Subject: motorised opening flower for shop windows

Hello,

We are a small display workshop, building to order for single shops. We need a motorised flower that opens round a mannequin. Please design the working frame. We fit the petals, mannequin plate and base covers ourselves, and expect to build two a year.

There are four long petals of 2.5 kg and four short ones of 1.5 kg, in turn, fixed with M6 screws. They are soft and need support for at least 700 mm and 390 mm from where they turn. Each should swing at least 45 degrees. The flower opens within 25 s, stays open 150 s, closes, rests 30 s and repeats, ten hours a day for a three-month season. The mannequin, 20 kg dressed, stands still. Its plate has four M8 holes on a 605 mm circle and sits 0.95 to 1.2 m above the floor.

Open, the bare frame must fit a window 2.7 m wide. Closed, it must roll through our 1.9 m loading door. It may weigh 170 kg, which four of us can lift over a step. It works indoors from one 230 V socket, with 150 W to spare.

Window dressers lean on things: 200 N on an open long petal's tip must not drop it, bend it or tip the stand. If the mains fail, the petals stay where they are and we can close them by hand. A petal that is held back should reverse the flower before the force at its tip reaches 100 N. The public stays behind a window or barrier, whose door switch must stop the flower.

Materials, bought parts and outside work should stay under €3,500 each.

We have welding, a lathe, a mill, printers, woodworking and a spray booth. Local firms cast, mould, plate, fold, bend tube, roll, vacuum form, cut by laser or water and make circuit boards.

Regards

## Design

## What eight petals ask for

With all its mass at the tip, a long petal loads its hinge with 2.5 × 9.81 × 0.78 = 19 N m, a short one with 1.5 × 9.81 × 0.436 = 6.4 N m. The dressers' 200 N on a long tip adds 156 N m, so leaning sizes the structure and the petals size the drive.

A cycle with two 20 s moves lasts 220 s: the drive runs 18% of the time, about 164 cycles a day.

## One lift or eight drives

| Choice | Option | Result |
|---|---|---|
| Drive | A geared motor at each hinge | Eight drives to buy, hold, match and wire |
| | One winch with cords | Cords only pull; a lifted petal goes slack and drops |
| | **One screw actuator, a carriage and links** | Pushes, pulls and holds all eight |
| Balance | No ballast | Near open, rated petals would pull the screw with about 360 N, so its load changes sign |
| | **Two 20 kg blocks on the carriage** | Stays in thrust with rated petals by an estimated 30 N, to be measured |
| Guide | Two columns | Must be parallel in a welded cage |
| | **One column, and a rod in a slot** | Nothing has to be parallel |
| Cage | Bolted aluminium profile | Lighter, but 170 kg doesn't need it, and it costs more |
| | **Welded steel tube** | Cheap stock and few fittings |

## Arms and stroke

Each arm is one 25 × 50 × 1.5 tube, bent just below the hinge so that its tail hangs down. Two flat links join the tail to the carriage. As the carriage rises, it draws the tails in and the arms swing out.

Long arms reach 781 mm from hinge to tip, short ones 436 mm. Between the limit switches the carriage travels 240 mm, which turns them 52 and 53 degrees.

Arm and tail are one tube, so the bending doesn't pass through the hinge welds. With petal and dresser, (200 + 25) N × 781 mm / 1,870 mm³ gives about 95 MPa, against a yield of 235.

Welded lugs lean a little, so the hinges turn in spherical plain bearings. Link pins run in bronze bushes.

## Thrust and ballast

Near open, a long arm turns 4.2 rad per metre of lift and a short one 5.1. Petals at the tips then lift the carriage with 4 × 19 × 4.2 + 4 × 6.4 × 5.1 = 450 N. Carriage and blocks weigh about 57 kg, or 560 N. After the bare arms' share, some 30 N of thrust is left. Without petals the thrust is estimated at 550 N at most.

The actuator gives 1,200 N both ways at 12 mm/s, on 25% duty. The control board stops it at 750 N of thrust and 250 N of pull. The blocks are heavy concrete: iron ones of that size, about 45 kg each, would add 490 N and pass the 750 N limit.

An open long tip moves 3.3 mm per millimetre of lift, so 200 N there pulls the carriage with 660 N. The self-locking screw holds that without power. A 5 mm hexagon key winds it by hand.

## The guide takes the lean

Those 660 N act 200 mm off centre, a moment of 132 N m. The column is a 40 × 3 tube: 132,000 / 3,000 mm³ = 44 MPa, of the same 235. Two acetal liners, 188 mm apart between centres, carry about 700 N each. The 8 mm plate that joins the sleeve to the carriage passes on the whole moment.

The 20 mm rod only stops the carriage turning; its slot leaves 8 mm of float in all, toward and away from the column. Rubber buffers end the travel 5 mm beyond each switch position, and the actuator has 10 mm more.

## Cage, ring and castors

The cage is 1,200 mm square. Its ring is 630 mm across, with four bolt seats on the 605 mm circle and its top at 1,065 mm. At full lift the carriage's bolts reach 1,020 mm, 45 mm below the plate.

Four braked castors stand outside the cage on bent brackets. With petals and mannequin they carry about 185 kg, 46 kg each, or 62 reckoned on three for an uneven floor, against a rating of 100. Their end rails have 2 mm walls.

## Made two at a time

At two a year no mould or die pays. Two tube sizes and laser-cut plate make most of the frame.

| Pieces | Material | Process |
|---|---|---|
| Cage, stands, carriage | Mild steel tube, 1.2 to 2 mm wall | Sawn, MIG welded, painted |
| Ring; arms | Mild steel tube | Rolled; bent |
| Lugs, links, plates | Mild steel, 2 to 8 mm | Laser cut; lug bores finished by machining |
| Castor brackets, root straps | Mild steel, 6 and 3 mm | Laser cut, bent |
| Pin sleeves, hinge plugs, guide sleeve | Mild steel | Turned |
| Guide column | Precision steel tube | Sawn, welded, zinc plated |
| Liners; slotted guide | Acetal | Turned; laser cut |
| Buffers; battens | NBR; beech | Cut from sheet; sawn |
| Control box | Aluminium, 1.5 mm | Laser cut, bent |
| Pendant, junction hood | PETG | Printed |

Welding asks for 3 mm vents in closed tubes. Bolts through box tube need crush tubes, or tightening would fold the walls.

Actuator, load pin, ballast, castors, bearings, switches, connectors and the 150 W supply are bought.

## Stopping and leads

A self-holding relay feeds the motor. The stop button, the pendant's stop and the guard socket lie in its coil's loop, so the shop's door switch stops the flower without software. Each limit switch blocks its own direction.

A load pin under the actuator feels a held petal: 45 N off the normal thrust reverses the flower.

Actuator, load pin and switches all stay with the cage, so no lead follows the carriage. Actuator and load pin plug into a junction box on the bed plate; one lead goes on to the control box.

## Building and service

1. Weld and paint the cage, press in the hinge bearings, fit the castors.
2. Slide in the tray; fit column, sleeve and rod.
3. Lower head, hangers and actuator through the ring. The head is 452 mm across its corners, the opening 580.
4. Hang the short arms, then the long ones, and pin the links.
5. Bolt on ballast and switches, plug in, and teach the normal thrust.

The actuator is held by two pins, its lead by two clips and a plug. The ballast unbolts for carrying.

## Check against the brief

| Target | Verdict |
|---|---|
| Support 700 / 390 mm | Met: 781 / 436 mm |
| Swing 45° | Met: 52° and 53° |
| Open within 25 s; rests 150 and 30 s | Met at full speed: 240 / 12 = 20 s; missed if slowing alone has to cure the reversal: 28 s or more; rests as asked |
| Three-month season | Duty met: 18% against a rated 25%, which moves over 30 s would pass. Life to be tested: about 90 × 164 = 14,800 cycles |
| Petals, M6 | Met: clearance holes in each arm's flange |
| Mannequin plate | Met: 605 mm circle at 1,065 mm, between 950 and 1,200 |
| Mannequin, 20 kg | Met: 11 MPa of 235 in a ring stub, even with all of it on one |
| Window 2.7 m, door 1.9 m | Met: 2.42 m open, 1.65 m closed |
| 170 kg | To be weighed: design mass 130 kg, a fuller estimate 149 |
| 230 V, 150 W | Met: the actuator draws 65 W at most and the 5 V side 5 W, which leaves 80 W for losses |
| 200 N on a long tip | Tipping met: 147 N m against 599. Strength to be tested, the guide plate first |
| Mains failure, hand closing | Met: self-locking screw, hexagon key |
| Reversal before 100 N | Missed all through the swing at full speed; slower speeds to be tested |
| Door switch | Met while the relay works: the switch plugged into the guard socket opens the coil's loop. A welded contact would defeat it, so the safety level (ISO 13849-1) must be worked out before release, and a second relay added if it asks for one |
| €3,500 | Not costed, quotes still to be got; one actuator, stock tube and concrete ballast serve it |

The reversal trips at 45 / 0.62 = 72 N on a short tip near closed. Motor run-on may take that to about 120 N, and more against something hard.

The board must slow the motor, at both ends above all, until a force gauge on a short tip, and then on a long one, stays under 100 N all through the swing, against something hard too; opening has 5 s to spare for it. Near closed, the run-on's 48 N must fall below 28 N; if it falls with the speed, that takes 7 mm/s, and the 5 s last for 84 mm of the 240. Near open, run-on pushes that tip 5.1 × 0.436 / 0.62 = 3.6 times as far as near closed. Against the same thing, that adds 3.6 × 48 = 172 N to a trip at 45 / 2.2 = 20 N, and asks for 12 × 80 / 172 = 5.6 mm/s. A long tip moves farther still, 3.3 mm per millimetre of lift.

The fastest place is where a short tip moves 0.9 mm per millimetre of lift: it trips at 50 N, run-on adds 48 × 0.9 / 0.62 = 70 N, and 12 × 50 / 70 = 8.6 mm/s is the most. Opening would then take at least 240 / 8.6 = 28 s. If the gauge bears this out, slowing alone can't meet both needs, and the motor must also stop sooner. The speeds still have to be worked out.

The actuator has an absolute position sensor, which hand winding can't mislead, so the board compares thrusts from power-up. Without it, start would have to be held until the flower is open, with weaker detection meanwhile. It takes three more cores in the actuator's lead and one in the lead to the control box.

Other trade-offs and open points:
- The open linkage can pinch, so in public it needs its covers and the barrier.
- Petals a fifth heavier put the screw in pull near open.
- The bottom rails clear the floor by 10 mm, so higher sills mean lifting; whether the loading door has one is to be asked of the buyer.
- A hard pull on a closed arm tilts the carriage about twice as hard as on an open one, and can bottom a limit switch, which has 3 mm left past its cam. This stays open: the switches need more overtravel, or the guide plate more stiffness. Until then, move the stand by its top rails.

## Held petals still meet too much force

The model that follows doesn't have the slower speeds yet, nor the quicker stop that they may need. Both hold up its release.

design.py (build123d, millimetres) builds the pieces and their assembly, and ends with product, the parts list, where each made piece names the folder of its shop programs. Its other words: bodies: what moves as one, the first standing still; joins: how the copies of a body hold; joints: a tree, each at 0 in the pose drawn; stops: copies that meet at the end of a range; loops: pins that close a linkage; followers: pushed along until they touch; cables: drawn only; order: each copy with the way it comes from, and how far; show: about six seconds of the product at work; beside: lies by the product; carries: the load of its use; yearly: how many are made in a year; spec: the ratings, loads, sizes and flows of such a product; drives: what moves each axis; tools: tool points with their payload. Part 1 of 3:

FILE: design.py
"""Opening flower for a shop display: the bare frame, without petals, mannequin plate and base covers.

One linear actuator lifts a counterweighted carriage. Eight pairs of links draw the tails of four long
and four short arms inward, and the arms swing open round the fixed mannequin ring. The actuator pushes and pulls,
and its screw holds the carriage both ways without power; a load pin under it feels anything that holds an arm back.
The linkage is open and can pinch: in public it runs with its base covers on, behind a window or barrier
whose switch is plugged into the guard socket.
"""

import math
from collections import namedtuple

from build123d import *


# ---------------------------------------------------------------- stock and holes
TUBE, DEEP, TUBE_R = 25, 50, 2.5
WALL, CAGE_WALL, END_RAIL_WALL = 1.5, 1.2, 2  # stands, arms and carriage; the cage and ring; the rails that take the castors
HALF = TUBE / 2
ROOT2 = math.sqrt(2)
CLEAR = {3: 3.4, 4: 4.5, 5: 5.5, 6: 6.6, 8: 9, 12: 13.5}  # ISO 273, medium
CRUSH = {5: (8, 1), 8: (12, 1.5)}  # round tube and wall, welded in where a bolt passes through a box tube
CRUSH_PLAY = 0.2
VENT = 3  # lets the air out of a tube that is welded shut

# ---------------------------------------------------------------- cage
SIDE, GROUND, TOP = 1200, 10, 670
INNER = SIDE / 2 - TUBE
RAIL_R = SIDE / 2 - HALF
DECK = 165  # top of the side rails, diagonals and centre bars
CENTRE = 480
BRACE_ANGLE, BRACE_TOP = 41, 590
BRACE_RUN = (BRACE_TOP - DECK) / math.tan(math.radians(BRACE_ANGLE))
BED_FROM, BED_TO, BED_W, BED_T = -120, 160, 100, 8
BED_NOSE_TO, BED_NOSE_W, BED_CORNER = 232, 74, 30  # its nose carries the junction box and rests on a centre bar
BED_TOP = DECK + BED_T

# ---------------------------------------------------------------- castors
CASTOR_X, CASTOR_Y, CASTOR_H = 500, 685, 130
CASTOR_HOLES, CASTOR_PLATE = (80, 60), (100, 80, 3)  # top plate of a 100 mm castor
WHEEL_D, WHEEL_W, TRAIL, AXLE_D = 100, 32, 30, 10
CASTOR_HEADING = -25  # where the brake pedals point
BRACKET_W, BRACKET_BOLTS = 110, 40
BRACKET_T, BRACKET_R = 6, 10
BRACKET_OUT, BRACKET_UP = CASTOR_Y + 45 - SIDE / 2, DECK + TUBE - CASTOR_H
CASTOR_RAIL_Y = CASTOR_Y - CASTOR_HOLES[1] / 2

# ---------------------------------------------------------------- hinge stands and ring
LUG_W, LUG_HEAD, LUG_T, LUG_H = 25, 28, 8, 40
OUTER_HINGE_R, OUTER_HINGE_HALF, OUTER_HINGE_Z = 433, 280, 850
CORNER_R, CORNER_HALF = (OUTER_HINGE_R + OUTER_HINGE_HALF) / ROOT2, (OUTER_HINGE_R - OUTER_HINGE_HALF) / ROOT2
STAND_R, STAND_HALF, INNER_HINGE_Z = 362.5, 67.5, 905
CORNER_TIE_Z, SIDE_TIE_Z = OUTER_HINGE_Z - LUG_H - HALF, INNER_HINGE_Z - LUG_H - HALF
RING_D, RING_TOP = 630, 1065
RING_R = RING_D / 2 - HALF

# ---------------------------------------------------------------- pivots
SHOULDER_D, SHOULDER_THREAD = 9.98, (8, 13)  # ISO 7379, 10 f9 with M8
PIVOT_SHOULDER, LINK_SHOULDER, EYE_SHOULDER = 12, 75, 30
BUSH_BORE, BUSH_SEAT, BUSH_PRESS, BUSH_L, BUSH_FLANGE_D, BUSH_FLANGE_T = 10.04, 12, 0.04, 8, 18, 1  # ISO 3547
PIN_HOLE = 10
SLEEVE_D, SLEEVE_L, SLEEVE_HOLE = 18, 64, 18.25  # it stands 7 proud of the tube, for a fillet of 3 and a land
BALL_BORE, BALL_D, BALL_W, RACE_D, RACE_W = 10, 16, 9, 19, 6  # ISO 12240-1, GE 10 C; it takes up the lean of welded lugs and plugs
RACE_PRESS, RACE_SHOULDER = 0.02, 17
HINGE_WALL, HINGE_PLAY = 2.5, 0.5
SHIM_D, SHIM_BORE, SHIM_T = 16, 10.1, 1.5  # DIN 988; 0 to 2.5 thick as the welded span asks
PLUG_HEAD, PLUG_SPIGOT, PLUG_PLAY, PLUG_TAP = 20, 8, 0.4, 6.8
BREAK = 0.5  # lead-in chamfer

# ---------------------------------------------------------------- arms
# root: lean of the arm from upright; lean: of the tail; straight, curl, tip: the run above the hinge; head_r: its link's upper pin
Arm = namedtuple("Arm", "hinge_r hinge_z half_span root lean tail straight curl tip head_r")
LONG = Arm(OUTER_HINGE_R, OUTER_HINGE_Z, OUTER_HINGE_HALF, 37, 12, 230, 520, 10, 265, 200)
SHORT = Arm((STAND_R + STAND_HALF) / ROOT2, INNER_HINGE_Z, (STAND_R - STAND_HALF) / ROOT2, 39, 1, 225, 435, 0, 0, 112)
KNEE, KNEE_R, CURL_R, TAIL_END = 55, 130, 1000, 20
FLANGE_T, STRAP_T = 2, 3
ARM_OFFSET = HALF + FLANGE_T + HALF  # from the hinge axis to the middle of the arm's tube
FLANGE_BELOW, FLANGE_ABOVE = 10, 45
FLANGE_HOLE_IN, FLANGE_HOLE_UP = 25, 30  # M6 petal bolts
STIFFENER_L = 110
STRAP_W, STRAP_R, STRAP_SLOPE, STRAP_FROM, STRAP_TOE = 40, 4, 12, 45, 30  # over the hinge of a short arm
STRAP_HOLE, STRAP_HOLES = 8, (120, 200)  # from the strap's lower end
TAB_L, TAB_W, TAB_AT = 420, 40, 400  # on the outer face; drilled when the petal is fitted
TAB_T = 4
LINK_W, LINK_T = 30, 4
LINK_HOLE, LINK_PLAY = 10.5, 0.5  # lets a pair's two pins stand a degree out of parallel; the arm's weight takes up the play
LINK_HALF = SLEEVE_L / 2 + BUSH_FLANGE_T + LINK_PLAY

# ---------------------------------------------------------------- carriage
DOWN, UP, OVERRUN = 50, 200, 5
HEAD_SIDE, HEAD_TOP, HEAD_PIN_Z = 320, 800, 745
HEAD_UNDER = HEAD_TOP - TUBE
LINK_POST_L = HEAD_UNDER - HEAD_PIN_Z + TAIL_END
HANGER_X, HANGER_Y, PLATE_T = 80, 178, 6  # the long arms' upper link bolts pass outside the hangers
CAP_L, CAP_FROM, CAP_TO, CAP_R, CAP_BOLT = 200, 130, 200, 15, (50, 150)
FOOT_L, FOOT_W, FOOT_BOLTS = 90, 40, 60
TRAY_W, TRAY_L, TRAY_TOP, TRAY_LOW, TRAY_REACH, TRAY_RIB_X = 310, 590, 260, 65, 520, 45
TRAY_X, TRAY_Y = TRAY_W / 2 - HALF, TRAY_L / 2 - HALF
BATTEN_L, BATTEN_W, BATTEN_T = 330, 45, 18
BATTEN_Z = TRAY_LOW + TUBE
BATTEN_SCREW, BATTEN_PILOT = 4.8, 3.8

# ---------------------------------------------------------------- counterweights
# Bought ballast blocks of 20 kg, solid heavy concrete; the same block in iron would load the actuator to over 1,000 N
WEIGHT_L, WEIGHT_W, WEIGHT_H, WEIGHT_R, WEIGHT_Y, WEIGHT_BOLT = 250, 236, 120, 10, 405, 85
POCKET, NOTCH, POCKET_DEEP = (135, 85), (60, 30), 50
HANDLE_D, HANDLE_DOWN = 18, 16
PANEL, PANEL_X = (26, 110, 3), 96
WEIGHT_DRAFT, WEIGHT_EDGE = 2, 4
WEIGHT_Z = BATTEN_Z + BATTEN_T

# ---------------------------------------------------------------- guide and actuator
# One column guides the carriage. A rod in a slot only keeps it from turning, so nothing has to be parallel to the column.
GUIDE_X, GUIDE_D = 95, 40
GUIDE_WALL, GUIDE_PLUG_T, WELD_PLAY = 3, 8, 0.3
GUIDE_FOOT, GUIDE_FOOT_BOLTS = (62, 90, 8), (42, 70)  # the column is set plumb with shim foil under this foot
GUIDE_SLEEVE_D, GUIDE_SLEEVE_BORE, GUIDE_SLEEVE_L, GUIDE_SLEEVE_WALL = 55, 48, 200, 4
LINER_L, LINER_FLANGE, LINER_PLAY, LINER_PRESS = 16, 4, 0.3, 0.08  # the press takes 0.08 off the play
LINER_GROOVE_D, LINER_GROOVE_W, LINER_SCREW, LINER_SCREW_L = 45, 4, 3, 5  # a set screw stands in each liner's groove
LINER_SCREW_PITCH = GUIDE_SLEEVE_L - LINER_L
BUFFER_D, BUFFER_BORE, BUFFER_T = 60, 47, 5  # its bore clears the weld at the column's foot
GUIDE_FOOT_TOP = BED_TOP + GUIDE_FOOT[2]
GUIDE_SLEEVE_Z = GUIDE_FOOT_TOP + BUFFER_T + DOWN + LINER_FLANGE
GUIDE_TOP = GUIDE_SLEEVE_Z + GUIDE_SLEEVE_L + LINER_FLANGE + UP + BUFFER_T
GUIDE_PLATE_W, GUIDE_BOLTS = 80, 50
GUIDE_PLATE_T = 8  # it takes the carriage's whole tilting moment when one arm is pulled or held
GUIDE_ROD_X, GUIDE_ROD_D, GUIDE_ROD_TAP = -100, 20, 18
GUIDE_ROD_TOP = TRAY_TOP + PLATE_T + UP + 15
ROD_SLOT_FLOAT, ROD_SLOT_PLAY, ROD_SLOT_RIM = 8, 0.4, 22
CLEVIS_W, CLEVIS_T, CLEVIS_H, HEAD_LUG_H, CLEVIS_GAP = 30, 5, 30, 70, 19
EYE_W, EYE_T = 28, 18
FOOT_PIN_Z = BED_TOP + CLEVIS_H
LOAD_PIN_HEAD, LOAD_PIN_NECK, LOAD_PIN_GAP = (24, 14), 6, 0.5  # its head reaches down to the bed plate, which keeps it from turning
GEARBOX, GEARBOX_X, GEARBOX_Z = (94, 72, 85), -20, 20
MOTOR_D, MOTOR_END, MOTOR_AT = 60, 150, (-36, 62)
BARREL_D, BARREL_TOP, ROD_D, ROD_L = 42, 415, 28, 340
WIND_BOSS, WIND_KEY = (14, 8), 5  # a hexagon key in the worm's free end winds the flower either way, with the mains off
SPARE_STROKE = 10  # what the actuator has left beyond each buffer

# ---------------------------------------------------------------- limit switches
SWITCH_BODY, SWITCH_HOLES, SWITCH_HOLE_Y = (20, 30, 32), 22, 22
ROLLER_D, ROLLER_W, ROLLER_OUT, PLUNGER_D, PLUNGER_BORE = 10, 5, 13, 8, 15
PLUNGER_PRESS, PLUNGER_TRAVEL = 4, 7  # it trips at 1.5, which leaves 2.5 for the cam's sway while the flower moves
SWITCH_Z = {"closed": 712, "open": 677}
CAM_T, CAM_L, CAM_CREST, CAM_OUT, CAM_BACK, CAM_RAMP, CAM_SCREWS, CAM_SLOT = 6, 50, 20, 30, 10, 30, 24, 10
CAM_Z = {"closed": SWITCH_Z["closed"] + DOWN - 1 + CAM_CREST / 2, "open": SWITCH_Z["open"] - UP + 1 - CAM_CREST / 2}
SWITCH_X = -(STAND_HALF - HALF) - SWITCH_BODY[0] / 2
SWITCH_Y = -(HANGER_Y + CAM_OUT - PLUNGER_PRESS + ROLLER_D / 2 + ROLLER_OUT)
SWITCH_PLATE_T, SWITCH_PLATE_HEAD, SWITCH_SLOT = 5, (22, 72), (6, 3.6)
SWITCH_PLATE_Z = (SWITCH_Z["closed"] + SWITCH_Z["open"]) / 2

# ---------------------------------------------------------------- leads
LEAD_D = 5
TIE_W, TIE_T, UPRIGHT_TIE_Z, RING_TIE_Z = 5, 1.2, 725, 995
RAIL_TIE_AT = ((2, -45), (2, 325), (2, 520), (3, -470))  # empty ties on the top rails: the side, and how far along it
LEAD_TIE_R = 405  # ties the red lead to a diagonal, behind the brace's foot
CLIP_W, CLIP_T, CLIP_REACH, CLIP_GRIP = 10, 1.2, 10, 0.4  # a clip's bore is that much under its lead
CLIP_X, CLIP_Y = (50, 140), 42  # keep the leads of actuator and load pin clear of the sinking tray
CLIP_AT = [(x, y) for y in (CLIP_Y, -CLIP_Y) for x in CLIP_X]
LEAD_EXIT_X, EXIT_SCREW, EXIT_PILOT = 230, 4.2, 3.5  # a clip grips the red lead where it crosses the end rail
TAG_D, TAG_T, TAG_L, TAG_BARREL = 8, 0.8, 15, 4

# ---------------------------------------------------------------- junction box
# A hood on the bed plate, which is its floor: the red lead enters by a gland, and actuator and load pin plug in.
JUNCTION_X, JUNCTION, JUNCTION_R, JUNCTION_WALL = 200, (60, 70, 34), 5, 2.5
JUNCTION_SCREWS, JUNCTION_BOSS, JUNCTION_MID = (49, 59), 11, 16
GLAND_D, GLAND_THREAD_L, GLAND_L, GLAND_FLATS = 12, 8, 22, 15  # M12 x 1.5, EN 62444
CAGE_EARTH_AT, BED_THREAD = (JUNCTION_X - 18, 0), 4

# ---------------------------------------------------------------- control box
# In the workshop it stands on the floor, clear of the open arms; in the shop, on a shelf at hand height. It has no vents: it gives off 5 W.
BOX_AT, BOX_L, BOX_W, BOX_H, SHEET, SHEET_R = (-330, -1380), 280, 200, 80, 1.5, 1.5
LIP_L, LIP_H, RELIEF, COVER_SCREW_Y, COVER_SCREW_Z, COVER_SKIRT = 160, 20, 2, 60, 12, 2
DRIP_L, DRIP_H, DRIP_OUT = 264, 11, 5  # the cover's lips over the front and rear seams
CLINCH_HOLE, STANDOFF_H, BOX_FOOT = 4.2, 8, (16, 5)
SUPPLY, SUPPLY_X, SUPPLY_HOLES = (97, 159, 30), -82, 78
BOARD_L, BOARD_W, BOARD_T, BOARD_X, BOARD_HOLES, BOARD_HOLE = 120, 100, 1.6, 66, (110, 90), 3.2
BOARD_PLUGS = {"supply": (-54, -26), "stop": (-54, -6), "motor": (-54, 24), "load": (-32, 44), "switch": (-14, 44), "guard": (4, 44), "pendant": (34, 44), "screen": (29, -44)}
TERMINAL_PITCH, PLUG_PITCH = 5.08, 2.5
SOCKET_D, SOCKET_Z, SOCKET_X = 16, 48, {"motor": -10, "switch": 30, "guard": 70, "pendant": 110}  # GX16
INLET_X, INLET_Z, INLET_CUT, INLET_SCREWS = -2, 42, (47.4, 27.8), 40  # IEC 60320 C14
STOP_AT, STOP_D = (-80, 0), 22  # IEC 60947-5-1
SCREEN_AT, SCREEN_WINDOW, SCREEN_HOLES = (66, -10), (31, 17), (30.4, 28.5)
PANE = (54, 52, 1.5)  # bonded all round, over the window and the standoffs' holes
EARTH_AT, EARTH_D = (-16, -52), 4
REST_OPEN, REST_CLOSED = 150, 30  # seconds
THRUST_TRIP, THRUST_LIMIT, PULL_LIMIT = 45, 750, 250  # newtons at the load pin: off the free thrust, which reverses the flower; the most that the board lets the actuator push, and pull
LOAD_ZERO, LOAD_GAIN = 1500, 2  # the load pin's millivolts at no load, and for each newton of thrust

PENDANT_AT, PENDANT_HEADING = (1150, -1000), -40
PENDANT_L, PENDANT_W, PENDANT_H, PENDANT_R = 120, 70, 40, 5
PENDANT_WALL, PENDANT_ROOF, PENDANT_LID = 2.5, 4, 5
PENDANT_SCREWS, PENDANT_BOSS, PENDANT_PILOT = (106, 56), 10, 2.3
BUTTON_X, BUTTON_D = (-32, -6, 20), 12
LAMP_Y, LAMP_HOLE, PENDANT_MID = 12, 5.2, 20
PENDANT_LEAD_D, PLUG_END, PLUG_TAIL = 6, 42, (11, 6)
BOOT_L, BOOT_TIP = 80, 8.5


# ================================================================ sawn tube
# A tube lies along X about its middle, w wide and h high. start, end: (mitre, bevel).
# holes: (x, y, axis, d, through); a hole that isn't through pierces the wall on the minus side.
Cut = namedtuple("Cut", "w h length start end holes wall", defaults=((0, 0), (0, 0), (), WALL))
MITRED = dict(start=(45, 0), end=(-45, 0))


def vent(x=0):
    return (x, 0, "Z", VENT, False)


def bolt_holes(size, axis, *places):
    return tuple((x, 0, axis, CRUSH[size][0] + CRUSH_PLAY, True) for x in places)


def either(middle, pitch):
    return [middle - pitch / 2, middle + pitch / 2]


def tube_section(w, h, wall=WALL):
    with BuildSketch() as section:
        RectangleRounded(w, h, TUBE_R)
        RectangleRounded(w - 2 * wall, h - 2 * wall, TUBE_R - wall, mode=Mode.SUBTRACT)
    return section.sketch


def saw_plane(x, angles):
    mitre, bevel = (math.tan(math.radians(a)) for a in angles)
    return Plane((x, 0, 0), z_dir=(1, -mitre, -bevel))


def sawn(cut):
    with BuildPart() as tube:
        extrude(Plane.YZ * tube_section(cut.w, cut.h, cut.wall), amount=cut.length / 2 + DEEP, both=True)
        split(bisect_by=saw_plane(-cut.length / 2, cut.start), keep=Keep.TOP)
        split(bisect_by=saw_plane(cut.length / 2, cut.end), keep=Keep.BOTTOM)
        for x, y, axis, d, through in cut.holes:
            with BuildSketch(Plane((x, y, 0), z_dir=(0, 0, -1) if axis == "Z" else (0, -1, 0))):
                Circle(d / 2)
            extrude(amount=DEEP, both=through, mode=Mode.SUBTRACT)
    return tube.part


def upright_cut(top):
    length = top - (TOP - DEEP)
    return Cut(TUBE, TUBE, length, holes=(vent(TUBE - length / 2),))  # vents the spoke that butts on it


def bracket_bolts(pitch):
    return either(-CASTOR_X, pitch) + either(CASTOR_X, pitch)


HANGER_L = HEAD_TOP - TRAY_TOP - PLATE_T
HANGER_Z = HEAD_TOP - HANGER_L / 2
TRAY_ARM_Y = (TRAY_REACH + TRAY_Y - HALF) / 2
CORNER_SPOKE_END = INNER * ROOT2 - CORNER_HALF

RAIL = Cut(TUBE, DEEP, SIDE - TUBE, **MITRED, holes=(vent(),), wall=CAGE_WALL)
POST = Cut(TUBE, TUBE, TOP - GROUND - 2 * DEEP, holes=(vent(),), wall=CAGE_WALL)
SIDE_RAIL = Cut(TUBE, DEEP, 2 * INNER, holes=(vent(),), wall=CAGE_WALL)
END_RAIL = Cut(TUBE, TUBE, 2 * INNER, wall=END_RAIL_WALL,
               holes=(*bolt_holes(8, "Y", *bracket_bolts(BRACKET_BOLTS)), (CLIP_REACH - LEAD_EXIT_X, 0, "Z", EXIT_PILOT, False)))
CASTOR_RAIL = Cut(TUBE, TUBE, 2 * CASTOR_X + BRACKET_W, holes=bolt_holes(8, "Z", *bracket_bolts(CASTOR_HOLES[0])), wall=CAGE_WALL)
DIAGONAL = Cut(TUBE, DEEP, 2 * INNER * ROOT2, (45, 0), (45, 0), (vent(CENTRE / 2),), CAGE_WALL)
HALF_DIAGONAL = Cut(TUBE, DEEP, INNER * ROOT2 - HALF, end=(-45, 0), holes=(vent(),), wall=CAGE_WALL)
CENTRE_BAR = Cut(TUBE, DEEP, CENTRE - TUBE - TUBE * ROOT2, **MITRED, holes=(vent(),), wall=CAGE_WALL)
BED_BAR = Cut(TUBE, DEEP, 2 * GUIDE_X - TUBE * ROOT2, **MITRED, holes=(vent(),))  # under the column
BRACE = Cut(TUBE, TUBE, math.hypot(BRACE_RUN, BRACE_TOP - DECK), (0, BRACE_ANGLE - 90),
            (math.degrees(math.atan(1 / math.cos(math.radians(BRACE_ANGLE)))), BRACE_ANGLE), wall=CAGE_WALL)
CORNER_SPOKE = Cut(TUBE, DEEP, CORNER_SPOKE_END - CORNER_R - HALF, end=(-45, 0), wall=CAGE_WALL)
SIDE_SPOKE = Cut(TUBE, DEEP, INNER - STAND_R - HALF, wall=CAGE_WALL)
CORNER_UPRIGHT = upright_cut(CORNER_TIE_Z - HALF)
SIDE_UPRIGHT = upright_cut(SIDE_TIE_Z - HALF)
CORNER_TIE = Cut(TUBE, TUBE, round(2 * CORNER_HALF + TUBE + 4))
SIDE_TIE = Cut(TUBE, TUBE, 2 * STAND_HALF + TUBE + 4)
RING_STUB = Cut(TUBE, TUBE, STAND_R - RING_R, wall=CAGE_WALL)
RING_POST = Cut(TUBE, TUBE, RING_TOP - TUBE - SIDE_TIE_Z - HALF, holes=(vent(),), wall=CAGE_WALL)
STIFFENER = Cut(TUBE, TUBE, STIFFENER_L)
HEAD_BAR = Cut(DEEP, TUBE, HEAD_SIDE - DEEP, **MITRED,
               holes=(((CAP_BOLT[1] - CAP_BOLT[0]) / ROOT2, (HEAD_SIDE - DEEP) / 2 - sum(CAP_BOLT) / ROOT2, "Z", CRUSH[8][0] + CRUSH_PLAY, True),))
HEAD_BEAM = Cut(DEEP, TUBE, HEAD_SIDE - 2 * DEEP, holes=(vent(DEEP + HALF),))
HEAD_RIB = Cut(DEEP, TUBE, (HEAD_SIDE - 3 * DEEP) / 2, holes=(vent(),))
LINK_POST = Cut(DEEP, TUBE, LINK_POST_L, holes=((TAIL_END - LINK_POST_L / 2, 0, "Y", SLEEVE_HOLE, True),))
HANGER = Cut(TUBE, TUBE, HANGER_L, holes=(vent(),))
CAM_HANGER = Cut(TUBE, TUBE, HANGER_L, holes=bolt_holes(5, "Z", *(x for z in CAM_Z.values() for x in either(z - HANGER_Z, CAM_SCREWS))))
GUIDE_HOLES = (vent(), *bolt_holes(8, "Z", *either(0, GUIDE_BOLTS)))
TRAY_SIDE = Cut(TUBE, TUBE, 2 * TRAY_Y, **MITRED, holes=GUIDE_HOLES)
TRAY_STRINGER = Cut(TUBE, TUBE, 2 * HANGER_Y - TUBE, holes=GUIDE_HOLES)  # the guide plate's inner seat
TRAY_END = Cut(TUBE, TUBE, 2 * TRAY_X, **MITRED)
TRAY_BEAM = Cut(TUBE, TUBE, TRAY_W - 2 * TUBE, holes=bolt_holes(8, "Z", *either(-HANGER_X, FOOT_BOLTS), *either(HANGER_X, FOOT_BOLTS)))
TRAY_RIB = Cut(TUBE, TUBE, TRAY_Y - HANGER_Y - TUBE, holes=(vent(),))
TRAY_LEG = Cut(TUBE, TUBE, TRAY_TOP - TUBE - BATTEN_Z, holes=(vent(),))
TRAY_ARM = Cut(TUBE, TUBE, TRAY_REACH - TRAY_Y + HALF,
               holes=tuple((y - TRAY_ARM_Y, 0, "Z", BATTEN_PILOT, False) for y in either(WEIGHT_Y, 2 * WEIGHT_BOLT)))


def make_rail():
    return sawn(RAIL)


def make_corner_post():
    return sawn(POST)


def make_side_rail():
    return sawn(SIDE_RAIL)


def make_end_rail():
    return sawn(END_RAIL)


def make_castor_rail():
    return sawn(CASTOR_RAIL)


def make_diagonal():
    return sawn(DIAGONAL)


def make_half_diagonal():
    return sawn(HALF_DIAGONAL)


def make_centre_bar():
    return sawn(CENTRE_BAR)


def make_bed_bar():
    return sawn(BED_BAR)


def make_brace():
    return sawn(BRACE)


def make_corner_spoke():
    return sawn(CORNER_SPOKE)


def make_side_spoke():
    return sawn(SIDE_SPOKE)


def make_corner_upright():
    return sawn(CORNER_UPRIGHT)


def make_side_upright():
    return sawn(SIDE_UPRIGHT)


def make_corner_tie():
    return sawn(CORNER_TIE)


def make_side_tie():
    return sawn(SIDE_TIE)


def make_ring_stub():
    return sawn(RING_STUB)


def make_ring_post():
    return sawn(RING_POST)


def make_stiffener():
    return sawn(STIFFENER)


def make_head_bar():
    return sawn(HEAD_BAR)


def make_head_beam():
    return sawn(HEAD_BEAM)


def make_head_rib():
    return sawn(HEAD_RIB)


def make_link_post():
    return sawn(LINK_POST)


def make_hanger():
    return sawn(HANGER)


def make_cam_hanger():
    return sawn(CAM_HANGER)


def make_tray_side():
    return sawn(TRAY_SIDE)


def make_tray_stringer():
    return sawn(TRAY_STRINGER)


def make_tray_end():
    return sawn(TRAY_END)


def make_tray_beam():
    return sawn(TRAY_BEAM)


def make_tray_rib():
    return sawn(TRAY_RIB)


def make_tray_leg():
    return sawn(TRAY_LEG)


def make_tray_arm():
    return sawn(TRAY_ARM)


# ================================================================ cage fittings
def crush_tube(size):
    outside, wall = CRUSH[size]
    with BuildPart() as tube:
        Cylinder(outside / 2, TUBE)
        Hole(outside / 2 - wall)
    return tube.part


def make_crush_tube():
    return crush_tube(8)


def make_small_crush_tube():
    return crush_tube(5)


def make_ring():
    with BuildPart() as ring:
        revolve(Plane.XZ * Pos(RING_R, 0) * tube_section(TUBE, TUBE, CAGE_WALL), Axis.Z)
        with PolarLocations(RING_R, 4, 45):
            Hole((CRUSH[8][0] + CRUSH_PLAY) / 2)  # crush tubes for the M8 bolts of the mannequin plate
    return ring.part


def eye_lug(width, height, thickness, hole, head=0):
    """A round-headed lug; its hole is the origin and its foot lies toward -Y."""
    with BuildPart() as lug:
        with BuildSketch():
            Circle((head or width) / 2)
            Rectangle(width, height, align=(Align.CENTER, Align.MAX))
            Circle(hole / 2, mode=Mode.SUBTRACT)
        extrude(amount=thickness)
    return lug.part


def hinge_lug_blank(hole=RACE_SHOULDER):
    return eye_lug(LUG_W, LUG_H, LUG_T, hole, LUG_HEAD)


def make_hinge_lug():
    """The bearing is pressed in from the arm's side, z = 0, against a shoulder."""
    with BuildPart() as lug:
        add(hinge_lug_blank())
        with Locations(Rot(180, 0, 0)):
            CounterSinkHole((RACE_D - RACE_PRESS) / 2, RACE_D / 2 + BREAK, (LUG_T + RACE_W) / 2, 90)
    return lug.part


def make_clevis_lug():
    return eye_lug(CLEVIS_W, CLEVIS_H, CLEVIS_T, PIN_HOLE)


def make_head_lug():
    return eye_lug(CLEVIS_W, HEAD_LUG_H, CLEVIS_T, PIN_HOLE)


def drilled_plate(length, width, thickness, hole, places, corner=3):
    with BuildPart() as plate:
        with BuildSketch():
            RectangleRounded(length, width, corner)
            with Locations(*places):
                Circle(hole / 2, mode=Mode.SUBTRACT)
        extrude(amount=thickness)
    return plate.part


def spanning_plate(start, end, width, thickness):
    with BuildPart() as plate:
        with BuildSketch(), Locations(((start + end) / 2, 0)):
            RectangleRounded(end - start, width, 3)
        extrude(amount=thickness)
    return plate.part


def bed_blank():
    with BuildPart() as plate:
        with BuildSketch() as outline:
            with Locations((BED_FROM, 0)):
                Rectangle(BED_TO - BED_FROM, BED_W, align=(Align.MIN, Align.CENTER))
                Rectangle(BED_NOSE_TO - BED_FROM, BED_NOSE_W, align=(Align.MIN, Align.CENTER))
            chamfer(outline.vertices().group_by(Axis.X)[0], BED_CORNER)
            fillet(outline.vertices(), 4)
        extrude(amount=BED_T)
        with Locations((GUIDE_ROD_X, 0)):
            Hole(CLEAR[8] / 2)
    return plate.part


def make_bed_plate():
    with BuildPart() as plate:
        add(bed_blank())
        with Locations((GUIDE_X, 0)), GridLocations(*GUIDE_FOOT_BOLTS, 2, 2):
            Hole(8 / 2)  # M8
        with Locations(*CLIP_AT, CAGE_EARTH_AT, *grid((JUNCTION_X, 0), JUNCTION_SCREWS)):
            Hole(BED_THREAD / 2)
    return plate.part


def make_castor_bracket():
    """An angle: the leg bolts to the end rail at y = 0, the castor goes under the shelf at z = 0."""
    with BuildPart() as bracket:
        with BuildSketch(Plane.YZ) as profile:
            Rectangle(BRACKET_OUT, BRACKET_T, align=Align.MIN)
            Rectangle(BRACKET_T, BRACKET_UP, align=Align.MIN)
            fillet(profile.vertices().sort_by_distance((BRACKET_T, BRACKET_T))[0], BRACKET_R)
            fillet(profile.vertices().sort_by_distance((0, 0))[0], BRACKET_R + BRACKET_T)
        extrude(amount=BRACKET_W / 2, both=True)
        with Locations((0, CASTOR_Y - SIDE / 2)), GridLocations(*CASTOR_HOLES, 2, 2):
            Hole(CLEAR[8] / 2)
        with Locations(Plane.XZ), Locations((0, BRACKET_UP - HALF)), GridLocations(BRACKET_BOLTS, 0, 2, 1):
            Hole(CLEAR[8] / 2)
    return bracket.part


def make_castor_plate():
    length, width, thickness = CASTOR_PLATE
    with BuildPart() as plate:
        with BuildSketch(Plane.XY.offset(CASTOR_H)):
            RectangleRounded(length, width, 8)
            with GridLocations(*CASTOR_HOLES, 2, 2):
                Circle(CLEAR[8] / 2, mode=Mode.SUBTRACT)
        extrude(amount=-thickness)
        with Locations((0, 0, CASTOR_H - thickness)):
            Cylinder(28, 8, align=(Align.CENTER, Align.CENTER, Align.MAX))  # ball race
            Cylinder(6, 12.1, align=(Align.CENTER, Align.CENTER, Align.MAX))  # king pin
        with Locations((0, 0, CASTOR_H - thickness - 12.1)):
            Cylinder(10, 3, align=(Align.CENTER, Align.CENTER, Align.MAX))
    return plate.part


def make_castor_fork():
    crown, gap, axle = CASTOR_H - CASTOR_PLATE[2] - 8, WHEEL_W / 2 + 0.5, (-TRAIL, WHEEL_D / 2)
    with BuildPart() as fork:
        with BuildSketch(Plane.XY.offset(crown)):
            Circle(31)
            Circle(6.1, mode=Mode.SUBTRACT)
        extrude(amount=-4)
        with BuildSketch(Plane.XZ.offset(gap), Plane.XZ.offset(-gap - 3)) as cheek:
            Polygon((-23, crown - 2), (-TRAIL - 15, 36), (-TRAIL + 12, 36), (36, 88), (36, 102), (23, crown - 2), align=None)
            fillet(cheek.vertices().group_by(Axis.Y)[0], 8)
        extrude(amount=3)
        with BuildSketch(Plane.XZ):  # brake pedal
            Polygon((26, 100), (58, 92), (86, 96), (86, 99), (58, 95), (26, 103), align=None)
        extrude(amount=gap + 1, both=True)
        with BuildSketch(Plane.XZ), Locations(axle):
            Circle(AXLE_D / 2)
        extrude(amount=gap + 1, both=True)
        with BuildSketch(Plane.XZ.offset(gap + 3), Plane.XZ.offset(-gap - 8)), Locations(axle):
            RegularPolygon(7.5, 6)
        extrude(amount=5)
    return fork.part


def make_castor_wheel():
    with BuildPart() as wheel:
        Cylinder(WHEEL_D / 2, WHEEL_W)
        fillet(wheel.edges().filter_by(GeomType.CIRCLE), 6)
        with BuildSketch(Plane.XY.offset(WHEEL_W / 2 - 4), Plane.XY.offset(-WHEEL_W / 2)):
            Circle(WHEEL_D / 2 - 12)
            Circle(14, mode=Mode.SUBTRACT)
        extrude(amount=4, mode=Mode.SUBTRACT)
        Hole(AXLE_D / 2 + 0.1)
    return wheel.part


# ================================================================ arms: the hinge axis is Y, X points outward
def leaning(angle, length=1):
    """A step at that angle outward from upright."""
    return Vector(math.sin(math.radians(angle)), 0, math.cos(math.radians(angle))) * length


def knee_of(arm):
    return leaning(arm.root + 90, ARM_OFFSET) - leaning(arm.root, KNEE)


def tail_pin(arm):
    return knee_of(arm) - leaning(arm.lean, arm.tail)


def tail_end(arm):
    return tail_pin(arm) - leaning(arm.lean, TAIL_END)


def tip_of(arm):
    return knee_of(arm) + leaning(arm.root, KNEE + arm.straight) + leaning(arm.root - arm.curl, arm.tip)


def head_pin(arm):
    return Vector(arm.head_r - arm.hinge_r, 0, HEAD_PIN_Z - arm.hinge_z)


def link_length(arm):
    return (tail_pin(arm) - head_pin(arm)).length


def hinge_length(arm):
    return round(2 * (arm.half_span - BALL_W / 2 - HINGE_PLAY - SHIM_T - PLUG_HEAD))


def arm_runs(arm):
    """From the tail's end to the tip: a straight, then the bend (angle, radius; outward is plus) that follows it."""
    knee = KNEE_R * math.tan(math.radians(arm.root - arm.lean) / 2)
    curl = CURL_R * math.tan(math.radians(arm.curl) / 2)
    runs = [(TAIL_END + arm.tail - knee, arm.root - arm.lean, KNEE_R), (KNEE + arm.straight - knee - curl, -arm.curl, CURL_R)]
    return runs + [(arm.tip - curl, 0, 0)] * bool(arm.curl)


def arm_spine(arm):
    with BuildLine() as spine:
        at, angle = (tail_end(arm).X, tail_end(arm).Z), arm.lean
        for straight, bend, radius in arm_runs(arm):
            run = PolarLine(at, straight, 90 - angle)
            if bend:
                at, angle = JernArc(run @ 1, run % 1, radius, -bend) @ 1, angle + bend
    return Plane.XZ * spine.wire()


def bent_arm(arm):
    spine, end = arm_spine(arm), Plane(tail_end(arm), x_dir=leaning(arm.lean + 90), z_dir=leaning(arm.lean))
    with BuildPart() as tube:
        with BuildSketch(end):
            RectangleRounded(TUBE, DEEP, TUBE_R)
        sweep(path=spine)
        with BuildSketch(end):
            RectangleRounded(TUBE - 2 * WALL, DEEP - 2 * WALL, TUBE_R - WALL)
        sweep(path=spine, mode=Mode.SUBTRACT)
        with Locations(Plane(tail_pin(arm), z_dir=(0, 1, 0))):
            Hole(SLEEVE_HOLE / 2, DEEP)
    return tube.part


def make_long_arm():
    return bent_arm(LONG)


def make_short_arm():
    return bent_arm(SHORT)


def hinge_tube(arm):
    with BuildPart() as tube:
        Cylinder(HALF, hinge_length(arm))
        Hole(HALF - HINGE_WALL)
    return tube.part


def make_long_hinge_tube():
    return hinge_tube(LONG)


def make_short_hinge_tube():
    return hinge_tube(SHORT)


def petal_flange(arm):
    """The petal's foot bolts to this strip."""
    length = hinge_length(arm)
    with BuildPart() as flange:
        with BuildSketch():
            with Locations((0, (FLANGE_ABOVE - FLANGE_BELOW) / 2)):
                RectangleRounded(length, FLANGE_ABOVE + FLANGE_BELOW, 3)
            if arm is LONG:
                with Locations((0, HALF - 1)):  # passes the stiffener
                    Rectangle(TUBE + 1, FLANGE_ABOVE, align=(Align.CENTER, Align.MIN), mode=Mode.SUBTRACT)
            with Locations((0, FLANGE_HOLE_UP)), GridLocations(length - 2 * FLANGE_HOLE_IN, 0, 2, 1):
                Circle(CLEAR[6] / 2, mode=Mode.SUBTRACT)
        extrude(amount=FLANGE_T)
    return flange.part


def make_long_flange():
    return petal_flange(LONG)


def make_short_flange():
    return petal_flange(SHORT)


def make_cross_tab():
    with BuildPart() as tab:
        with BuildSketch():
            RectangleRounded(TAB_L, TAB_W, 3)
        extrude(amount=TAB_T)
    return tab.part


def strap_corners():
    """The strap's middle line: up the tail's inner face, over the hinge tube and down onto the arm."""
    slope, lift = SHORT.root + STRAP_SLOPE, HALF + STRAP_T / 2
    start = tail_pin(SHORT) + leaning(SHORT.lean, STRAP_FROM) - leaning(SHORT.lean + 90, lift)

    def over_tube(point, angle):
        normal = leaning(slope + 90)
        return point - leaning(angle, (point.dot(normal) + lift) / leaning(angle).dot(normal))

    toe = over_tube(leaning(SHORT.root + 90, ARM_OFFSET - lift), SHORT.root)
    return [start, over_tube(start, SHORT.lean), toe, toe + leaning(SHORT.root, STRAP_TOE)]


def make_root_strap():
    with BuildPart() as strap:
        with BuildSketch(Plane.XZ):
            with BuildLine():
                FilletPolyline(*[(p.X, p.Z) for p in strap_corners()], radius=STRAP_R + STRAP_T / 2)
            trace(line_width=STRAP_T)
        extrude(amount=STRAP_W / 2, both=True)
        with BuildSketch(Plane(strap_corners()[0], x_dir=leaning(SHORT.lean), z_dir=leaning(SHORT.lean + 90))), Locations(*[(x, 0) for x in STRAP_HOLES]):
            Circle(STRAP_HOLE / 2)
        extrude(amount=STRAP_T, both=True, mode=Mode.SUBTRACT)
    return strap.part


def make_hinge_plug():
    """Welded into each end of a hinge tube, which ends at z = 0; tapped M8 for the pivot screw."""
    with BuildPart() as plug:
        Cylinder(HALF, PLUG_HEAD, align=(Align.CENTER, Align.CENTER, Align.MIN))
        Cylinder(HALF - HINGE_WALL - PLUG_PLAY / 2, PLUG_SPIGOT, align=(Align.CENTER, Align.CENTER, Align.MAX))
        ends = plug.edges().filter_by(GeomType.CIRCLE).sort_by(Axis.Z)
        chamfer([ends[0], ends[-1]], BREAK)
        Hole(PLUG_TAP / 2)
        with Locations((0, 0, PLUG_HEAD)):
            Hole(SHOULDER_THREAD[0] / 2, SHOULDER_THREAD[1] + 3)
    return plug.part


def make_pin_sleeve():
    with BuildPart() as sleeve:
        Cylinder(SLEEVE_D / 2, SLEEVE_L)
        Hole(BUSH_SEAT / 2)
        chamfer(sleeve.edges().filter_by(GeomType.CIRCLE).filter_by(lambda e: e.radius < SLEEVE_D / 2 - 1), BREAK)
    return sleeve.part


def flat_link(arm):
    with BuildPart() as link:
        with BuildSketch():
            SlotCenterToCenter(link_length(arm), LINK_W)
            with GridLocations(link_length(arm), 0, 2, 1):
                Circle(LINK_HOLE / 2, mode=Mode.SUBTRACT)
        extrude(amount=LINK_T)
    return link.part


def make_long_link():
    return flat_link(LONG)


def make_short_link():
    return flat_link(SHORT)


# ================================================================ carriage
CAP_Y = (CAP_FROM + CAP_TO) / 2


def make_hanger_cap():
    return drilled_plate(CAP_L, CAP_TO - CAP_FROM, PLATE_T, CLEAR[8], [(x, CAP_BOLT[1] - CAP_Y) for x in either(0, 2 * CAP_BOLT[0])], CAP_R)


def make_hanger_foot():
    return drilled_plate(FOOT_L, FOOT_W, PLATE_T, CLEAR[8], [(x, 0) for x in either(0, FOOT_BOLTS)])


def make_guide_plate():
    """Welded round the sleeve, from above, and bolted across the tray's side and stringer."""
    with BuildPart() as plate:
        add(spanning_plate(TRAY_RIB_X - HALF, TRAY_X + HALF, GUIDE_PLATE_W, GUIDE_PLATE_T))
        with Locations((GUIDE_X, 0)):
            Hole((GUIDE_SLEEVE_D + WELD_PLAY) / 2)
        with Locations((TRAY_RIB_X, 0), (TRAY_X, 0)), GridLocations(0, GUIDE_BOLTS, 1, 2):
            Hole(CLEAR[8] / 2)
    return plate.part


def make_slotted_guide():
    """The guide rod floats in its slot, toward and away from the column."""
    with BuildPart() as guide:
        add(spanning_plate(-TRAY_X - HALF, GUIDE_ROD_X + ROD_SLOT_RIM, GUIDE_PLATE_W, PLATE_T))
        with BuildSketch(), Locations((GUIDE_ROD_X, 0)):
            SlotCenterToCenter(ROD_SLOT_FLOAT, GUIDE_ROD_D + ROD_SLOT_PLAY)
        extrude(amount=PLATE_T, mode=Mode.SUBTRACT)
        with Locations((-TRAY_X, 0)), GridLocations(0, GUIDE_BOLTS, 1, 2):
            Hole(CLEAR[8] / 2)
    return guide.part


def make_guide_sleeve():
    with BuildPart() as sleeve:
        Cylinder(GUIDE_SLEEVE_D / 2, GUIDE_SLEEVE_L)
        Hole(GUIDE_SLEEVE_D / 2 - GUIDE_SLEEVE_WALL)
        with Locations(Pos(0, 0, GUIDE_SLEEVE_L / 2), Rot(180, 0, 0) * Pos(0, 0, GUIDE_SLEEVE_L / 2)):
            CounterSinkHole(GUIDE_SLEEVE_BORE / 2, GUIDE_SLEEVE_BORE / 2 + BREAK, LINER_L + 1, 90)
        with BuildSketch(Plane.XZ), GridLocations(0, LINER_SCREW_PITCH, 1, 2):
            Circle(LINER_SCREW / 2)
        extrude(amount=-GUIDE_SLEEVE_D, mode=Mode.SUBTRACT)
    return sleeve.part


def make_guide_liner():
    with BuildPart() as liner:
        Cylinder(BUFFER_D / 2, LINER_FLANGE, align=(Align.CENTER, Align.CENTER, Align.MIN))
        Cylinder((GUIDE_SLEEVE_BORE + LINER_PRESS) / 2, LINER_L, align=(Align.CENTER, Align.CENTER, Align.MAX))
        Hole((GUIDE_D + LINER_PLAY) / 2)
        chamfer(liner.edges().group_by(Axis.Z)[0], BREAK)
        with BuildSketch(Plane.XY.offset(-LINER_L / 2)):
            Circle(GUIDE_SLEEVE_D / 2)
            Circle(LINER_GROOVE_D / 2, mode=Mode.SUBTRACT)
        extrude(amount=LINER_GROOVE_W / 2, both=True, mode=Mode.SUBTRACT)
    return liner.part


def make_guide_column():
    with BuildPart() as column:
        Cylinder(GUIDE_D / 2, GUIDE_TOP - BED_TOP)
        Hole(GUIDE_D / 2 - GUIDE_WALL)
    return column.part


def make_column_foot():
    with BuildPart() as foot:
        add(drilled_plate(*GUIDE_FOOT, CLEAR[8], grid((0, 0), GUIDE_FOOT_BOLTS)))
        Hole((GUIDE_D + WELD_PLAY) / 2)
    return foot.part


def column_plug_blank():
    with BuildPart() as plug:
        Cylinder(GUIDE_D / 2 - GUIDE_WALL - WELD_PLAY / 2, GUIDE_PLUG_T, align=HANGING)
    return plug.part


def make_column_plug():
    """Welded into the column's top and dressed flush; tapped M8 for the stop disc."""
    with BuildPart() as plug:
        add(column_plug_blank())
        Hole(8 / 2)
    return plug.part


def make_guide_rod():
    length = GUIDE_ROD_TOP - BED_TOP
    with BuildPart() as rod:
        Cylinder(GUIDE_ROD_D / 2, length)
        with Locations(Rot(180, 0, 0) * Pos(0, 0, length / 2)):
            Hole(8 / 2, GUIDE_ROD_TAP)  # M8
            Hole(PLUG_TAP / 2, GUIDE_ROD_TAP + 4)
    return rod.part


def flat_ring(outside, inside, thickness):
    with BuildPart() as ring:
        with BuildSketch():
            Circle(outside / 2)
            Circle(inside / 2, mode=Mode.SUBTRACT)
        extrude(amount=thickness)
    return ring.part


def make_stop_disc():
    return flat_ring(BUFFER_D, CLEAR[8], PLATE_T)


def make_buffer():
    return flat_ring(BUFFER_D, BUFFER_BORE, BUFFER_T)


def make_batten():
    with BuildPart() as batten:
        Box(BATTEN_L, BATTEN_W, BATTEN_T)
        with GridLocations(2 * TRAY_X, 0, 2, 1):
            Hole(CLEAR[5] / 2)
        with Locations((WEIGHT_BOLT, 0)):
            Hole(CLEAR[12] / 2)
    return batten.part


def make_counterweight():
    with BuildPart() as weight:
        with BuildSketch():
            RectangleRounded(WEIGHT_L, WEIGHT_W, WEIGHT_R)
        extrude(amount=WEIGHT_H, taper=WEIGHT_DRAFT / 2)
        fillet(weight.edges().group_by(Axis.Z)[-1], WEIGHT_EDGE)
        with BuildSketch(Plane.XY.offset(WEIGHT_H)):
            RectangleRounded(*POCKET, WEIGHT_R)
        extrude(amount=-POCKET_DEEP, taper=WEIGHT_DRAFT, mode=Mode.SUBTRACT)
        with BuildSketch(), GridLocations(0, WEIGHT_W, 1, 2):
            RectangleRounded(NOTCH[0], 2 * NOTCH[1], WEIGHT_R)
        extrude(amount=WEIGHT_H, mode=Mode.SUBTRACT)
        with BuildSketch(Plane.XY.offset(WEIGHT_H)), GridLocations(2 * PANEL_X, 0, 2, 1):
            RectangleRounded(*PANEL[:2], 6)
        extrude(amount=-PANEL[2], taper=30, mode=Mode.SUBTRACT)
        with Locations((0, 0, WEIGHT_H - HANDLE_DOWN)):
            Cylinder(HANDLE_D / 2, POCKET[0] + WEIGHT_R, rotation=(0, 90, 0))
        with Locations(*[(v, v) for v in either(0, 2 * WEIGHT_BOLT)]):
            Hole(CLEAR[12] / 2)
    return weight.part


def make_actuator_case():
    """Rear eye at the origin; worm gear housing, motor at right angles, and the barrel round the screw."""
    with BuildPart() as case:
        with Locations((GEARBOX_X, 0, GEARBOX_Z)):
            Box(*GEARBOX, align=(Align.CENTER, Align.CENTER, Align.MIN))
        fillet(case.edges(), 6)
        with BuildSketch(Plane.XZ), Locations(MOTOR_AT):
            Circle(MOTOR_D / 2)
        extrude(amount=-MOTOR_END)
        fillet(case.edges().group_by(Axis.Y)[-1], 6)
        with BuildSketch(Plane.XY.offset(GEARBOX_Z)):
            Circle(BARREL_D / 2)
            with Locations((-BARREL_D / 2, 0)):
                RectangleRounded(16, 20, 3)
        extrude(amount=BARREL_TOP - GEARBOX_Z)
        with BuildSketch(Plane.XZ.offset(GEARBOX[1] / 2)), Locations((GEARBOX_X, GEARBOX_Z + GEARBOX[2] / 2)), GridLocations(66, 56, 2, 2):
            Circle(4)
        extrude(amount=2.5)
        with BuildSketch(Plane.XZ.offset(GEARBOX[1] / 2)), Locations(MOTOR_AT):
            Circle(WIND_BOSS[0] / 2)
            RegularPolygon(WIND_KEY / 2, 6, major_radius=False, mode=Mode.SUBTRACT)
        extrude(amount=WIND_BOSS[1])
        with BuildSketch(Plane.XZ):
            Circle(EYE_W / 2)
            Rectangle(EYE_W, GEARBOX_Z, align=(Align.CENTER, Align.MIN))
            Circle(PIN_HOLE / 2 + 0.03, mode=Mode.SUBTRACT)
        extrude(amount=EYE_T / 2, both=True)
        with Locations((0, 0, BARREL_TOP)):
            Hole(ROD_D / 2 + 0.1, ROD_L)
    return case.part


def make_actuator_rod():
    """Front eye at the origin."""
    with BuildPart() as rod:
        with BuildSketch(Plane.XY.offset(-GEARBOX_Z)):
            Circle(ROD_D / 2)
        extrude(amount=GEARBOX_Z - ROD_L)
        with BuildSketch(Plane.XZ):
            Circle(EYE_W / 2 - 4)
            Rectangle(EYE_W - 8, GEARBOX_Z, align=(Align.CENTER, Align.MAX))
            Circle(PIN_HOLE / 2 + 0.03, mode=Mode.SUBTRACT)
        extrude(amount=EYE_T / 2, both=True)
    return rod.part


def make_load_pin():
    """The actuator's lower pin; its neck bears on the lug at z = 0, and the floor lies toward +Y."""
    width, thickness = LOAD_PIN_HEAD
    with BuildPart() as pin:
        Cylinder(SHOULDER_D / 2, EYE_SHOULDER, align=HANGING)
        Cylinder(SHOULDER_THREAD[0] / 2, EYE_SHOULDER + SHOULDER_THREAD[1], align=HANGING)
        Cylinder(BUSH_FLANGE_D / 2, LOAD_PIN_NECK, align=ON_FLOOR)
        with BuildSketch(Plane.XY.offset(LOAD_PIN_NECK)):
            Circle(width / 2)
            Rectangle(width, CLEVIS_H - LOAD_PIN_GAP, align=(Align.CENTER, Align.MIN))
        extrude(amount=thickness)
    return pin.part


# ================================================================ limit switches
SWITCH_PLATE_Y = SWITCH_Y - SWITCH_HOLE_Y
SWITCH_SCREW_Z = [z for middle in SWITCH_Z.values() for z in either(middle, SWITCH_HOLES)]

def make_switch_plate():
    """Its head carries both switches, in slots that set them to their cams; its arm is welded to the side upright."""
    with BuildPart() as plate:
        with BuildSketch():
            RectangleRounded(*SWITCH_PLATE_HEAD, 3)
            Rectangle(STAND_R + SWITCH_PLATE_Y, TUBE, align=(Align.MAX, Align.CENTER))
            with Locations(*[(0, z - SWITCH_PLATE_Z) for z in SWITCH_SCREW_Z]):
                SlotCenterToCenter(*SWITCH_SLOT, mode=Mode.SUBTRACT)
        extrude(amount=SWITCH_PLATE_T)
    return plate.part


def make_switch_cam():
    flank = CAM_OUT - (CAM_L - CAM_CREST) / 2 * math.tan(math.radians(CAM_RAMP))
    with BuildPart() as cam:
        with BuildSketch():
            Polygon((-CAM_BACK, -CAM_L / 2), (flank, -CAM_L / 2), (CAM_OUT, -CAM_CREST / 2),
                    (CAM_OUT, CAM_CREST / 2), (flank, CAM_L / 2), (-CAM_BACK, CAM_L / 2), align=None)
            with GridLocations(0, CAM_SCREWS, 1, 2):
                SlotCenterToCenter(CAM_SLOT, CLEAR[5], rotation=90, mode=Mode.SUBTRACT)
        extrude(amount=CAM_T)
    return cam.part


def make_limit_switch():
    """The plunger leaves its front face, y = 0, toward +Y."""
    with BuildPart() as switch:
        Box(*SWITCH_BODY, align=(Align.CENTER, Align.MAX, Align.CENTER))
        fillet(switch.edges().filter_by(Axis.X), 2)
        with Locations(Plane.XZ):
            Hole(PLUNGER_D / 2 + 0.05, PLUNGER_BORE)
        with Locations(Plane.YZ), Locations((-SWITCH_HOLE_Y, 0)), GridLocations(0, SWITCH_HOLES, 1, 2):
            Hole(CLEAR[3] / 2)
    return switch.part


def make_switch_plunger():
    with BuildPart() as plunger:
        with BuildSketch(Plane.XZ.offset(PLUNGER_BORE - PLUNGER_TRAVEL)):
            Circle(PLUNGER_D / 2)
        extrude(amount=PLUNGER_TRAVEL - PLUNGER_BORE - ROLLER_OUT)
        with Locations((0, ROLLER_OUT)):
            Cylinder(ROLLER_D / 2, ROLLER_W, rotation=(0, 90, 0))
    return plunger.part


# ================================================================ leads on the cage
def tie_round(depth, lead=True):
    """Drawn tight round a tube that lies along Z and is that deep along X; its head is toward +X."""
    with BuildPart() as tie:
        with BuildSketch():
            RectangleRounded(depth + 2 * TIE_T, TUBE + 2 * TIE_T, TUBE_R + TIE_T)
            with Locations((depth / 2 + 3, 0)):
                Rectangle(6, 7)
            if lead:
                with Locations((-depth / 2, 0)):
                    SlotCenterToCenter(LEAD_D, LEAD_D + 2 * TIE_T)
                    SlotCenterToCenter(LEAD_D, LEAD_D, mode=Mode.SUBTRACT)
            RectangleRounded(depth, TUBE, TUBE_R, mode=Mode.SUBTRACT)
        extrude(amount=TIE_W / 2, both=True)
    return tie.part


def make_cable_tie():
    return tie_round(TUBE)


def make_lead_tie():
    return tie_round(DEEP)


def make_rail_tie():
    return tie_round(DEEP, lead=False)


def make_cable_clip():
    """Its screw is the origin; the lead passes along X."""
    with BuildPart() as clip:
        with BuildSketch(Plane.YZ):
            with Locations((-CLIP_W / 2, 0)):
                Rectangle(CLIP_REACH + CLIP_W / 2, 2 * CLIP_T, align=Align.MIN)
            with Locations((CLIP_REACH, LEAD_D / 2 + CLIP_T)):
                Circle(LEAD_D / 2 + CLIP_T)
                Circle((LEAD_D - CLIP_GRIP) / 2, mode=Mode.SUBTRACT)
        extrude(amount=CLIP_W / 2, both=True)
        Hole(CLEAR[4] / 2)
    return clip.part


def make_earth_tag():
    with BuildPart() as tag:
        with BuildSketch():
            Circle(TAG_D / 2)
            Rectangle(TAG_L, TAG_BARREL, align=(Align.MIN, Align.CENTER))
            Circle(CLEAR[4] / 2, mode=Mode.SUBTRACT)
        extrude(amount=TAG_T)
        with BuildSketch(Plane.YZ.offset(TAG_L)):
            RectangleRounded(TAG_BARREL, TAG_BARREL, 0.5, align=(Align.CENTER, Align.MIN))
        extrude(amount=-TAG_L / 2)
    return tag.part


def make_junction_box():
    length, width, height = JUNCTION
    with BuildPart() as hood:
        with BuildSketch():
            RectangleRounded(length, width, JUNCTION_R)
        extrude(amount=height)
        chamfer(hood.edges().group_by(Axis.Z)[-1], BREAK)
        with BuildSketch():
            Rectangle(length - 2 * JUNCTION_WALL, width - 2 * JUNCTION_WALL)
            with GridLocations(*JUNCTION_SCREWS, 2, 2):
                RectangleRounded(JUNCTION_BOSS, JUNCTION_BOSS, JUNCTION_WALL, mode=Mode.SUBTRACT)
        extrude(amount=height - JUNCTION_WALL, mode=Mode.SUBTRACT)
        with GridLocations(*JUNCTION_SCREWS, 2, 2):
            Hole(CLEAR[BED_THREAD] / 2)
        with Locations(Plane.XZ), Locations((0, JUNCTION_MID)):
            Hole(SOCKET_D / 2 + 0.2)
        with BuildSketch(Plane.YZ.offset(length / 2)), Locations((0, JUNCTION_MID)):
            Circle(GLAND_D / 2 + 0.2)
        extrude(amount=-JUNCTION_WALL, mode=Mode.SUBTRACT)
    return hood.part


def make_gland():
    """Its shoulder bears on the wall at z = 0."""
    with BuildPart() as gland:
        with BuildSketch(Plane.XZ):
            Polygon((0, -GLAND_THREAD_L), (GLAND_D / 2, -GLAND_THREAD_L), (GLAND_D / 2, 5.5), (8.4, 5.5), (8.4, 16), (GLAND_D / 2, GLAND_L), (0, GLAND_L), align=None)
        revolve(axis=Axis.Z)
        with BuildSketch():
            RegularPolygon(GLAND_FLATS / 2, 6, major_radius=False)
        extrude(amount=3.5)
        Hole(LEAD_D / 2)
    return gland.part


# ================================================================ control box
BASE_L, BASE_H = BOX_L - 2 * SHEET, BOX_H - SHEET
ON_FLOOR = (Align.CENTER, Align.CENTER, Align.MIN)
HANGING = (Align.CENTER, Align.CENTER, Align.MAX)


def grid(middle, pitch):
    return [(x, y) for x in either(middle[0], pitch[0]) for y in either(middle[1], pitch[1])]


BOARD_POSTS, SCREEN_POSTS = grid((BOARD_X, 0), BOARD_HOLES), grid(SCREEN_AT, SCREEN_HOLES)
SUPPLY_SCREWS = [(SUPPLY_X, y) for y in either(0, SUPPLY_HOLES)]


def channel(width, height):
    """A bent U that stands on y = 0."""
    with BuildSketch() as section:
        Rectangle(width, height, align=(Align.CENTER, Align.MIN))
        fillet(section.vertices().group_by(Axis.Y)[0], SHEET_R + SHEET)
        with Locations((0, SHEET)):
            RectangleRounded(width - 2 * SHEET, 2 * height, SHEET_R, align=(Align.CENTER, Align.MIN), mode=Mode.SUBTRACT)
    return section.sketch


def make_box_base():
    bend = SHEET_R + SHEET
    with BuildPart() as base:
        extrude(Plane.YZ * channel(BOX_W, BASE_H), amount=BASE_L / 2, both=True)
        chamfer(base.edges().filter_by(Axis.Y).group_by(Axis.Z)[-1], bend)
        with GridLocations(BASE_L, 0, 2, 1):
            Box(2 * (bend + RELIEF), LIP_L + 2 * RELIEF, BOX_H, mode=Mode.SUBTRACT)
        extrude(Plane.XZ * channel(BASE_L, LIP_H), amount=LIP_L / 2, both=True)
        with Locations(Plane.YZ), Locations((0, COVER_SCREW_Z)), GridLocations(2 * COVER_SCREW_Y, 0, 2, 1):
            Hole(CLINCH_HOLE / 2)
        with BuildSketch():
            with Locations(*BOARD_POSTS):
                Circle(CLINCH_HOLE / 2)
            with Locations(*SUPPLY_SCREWS):
                Circle(CLEAR[3] / 2)
            with Locations(EARTH_AT):
                Circle(EARTH_D / 2)
        extrude(amount=SHEET, mode=Mode.SUBTRACT)
        with BuildSketch(Plane.XZ.offset(-BOX_W / 2)), Locations(*[(x, SOCKET_Z) for x in SOCKET_X.values()]):
            Circle(SOCKET_D / 2 + 0.15)
        extrude(amount=SHEET, mode=Mode.SUBTRACT)
        with BuildSketch(Plane.XZ.offset(BOX_W / 2)), Locations((INLET_X, INLET_Z)):
            Rectangle(*INLET_CUT)
            with GridLocations(0, INLET_SCREWS, 1, 2):
                Circle(CLINCH_HOLE / 2)
        extrude(amount=-SHEET, mode=Mode.SUBTRACT)
    return base.part


def make_box_cover():
    with BuildPart() as cover:
        extrude(Plane((0, 0, BOX_H), x_dir=(1, 0, 0), z_dir=(0, 1, 0)) * channel(BOX_L, BOX_H - COVER_SKIRT), amount=BOX_W / 2, both=True)
        extrude(Plane((0, 0, BOX_H), x_dir=(0, 1, 0), z_dir=(-1, 0, 0)) * channel(BOX_W + 2 * DRIP_OUT, DRIP_H), amount=DRIP_L / 2, both=True)
        with BuildSketch(Plane.YZ), Locations((0, COVER_SCREW_Z)), GridLocations(2 * COVER_SCREW_Y, 0, 2, 1):
            Circle(CLEAR[3] / 2 + 0.3)
        extrude(amount=BOX_L / 2, both=True, mode=Mode.SUBTRACT)
        with BuildSketch(Plane.XY.offset(BOX_H)):
            with Locations(STOP_AT):
                Circle(STOP_D / 2 + 0.2)
            with Locations(SCREEN_AT):
                Rectangle(*SCREEN_WINDOW)
            with Locations(*SCREEN_POSTS):
                Circle(CLINCH_HOLE / 2)
            with Locations(EARTH_AT):
                Circle(EARTH_D / 2)
        extrude(amount=-SHEET, mode=Mode.SUBTRACT)
    return cover.part


def make_screen_pane():
    return spanning_plate(-PANE[0] / 2, PANE[0] / 2, *PANE[1:])
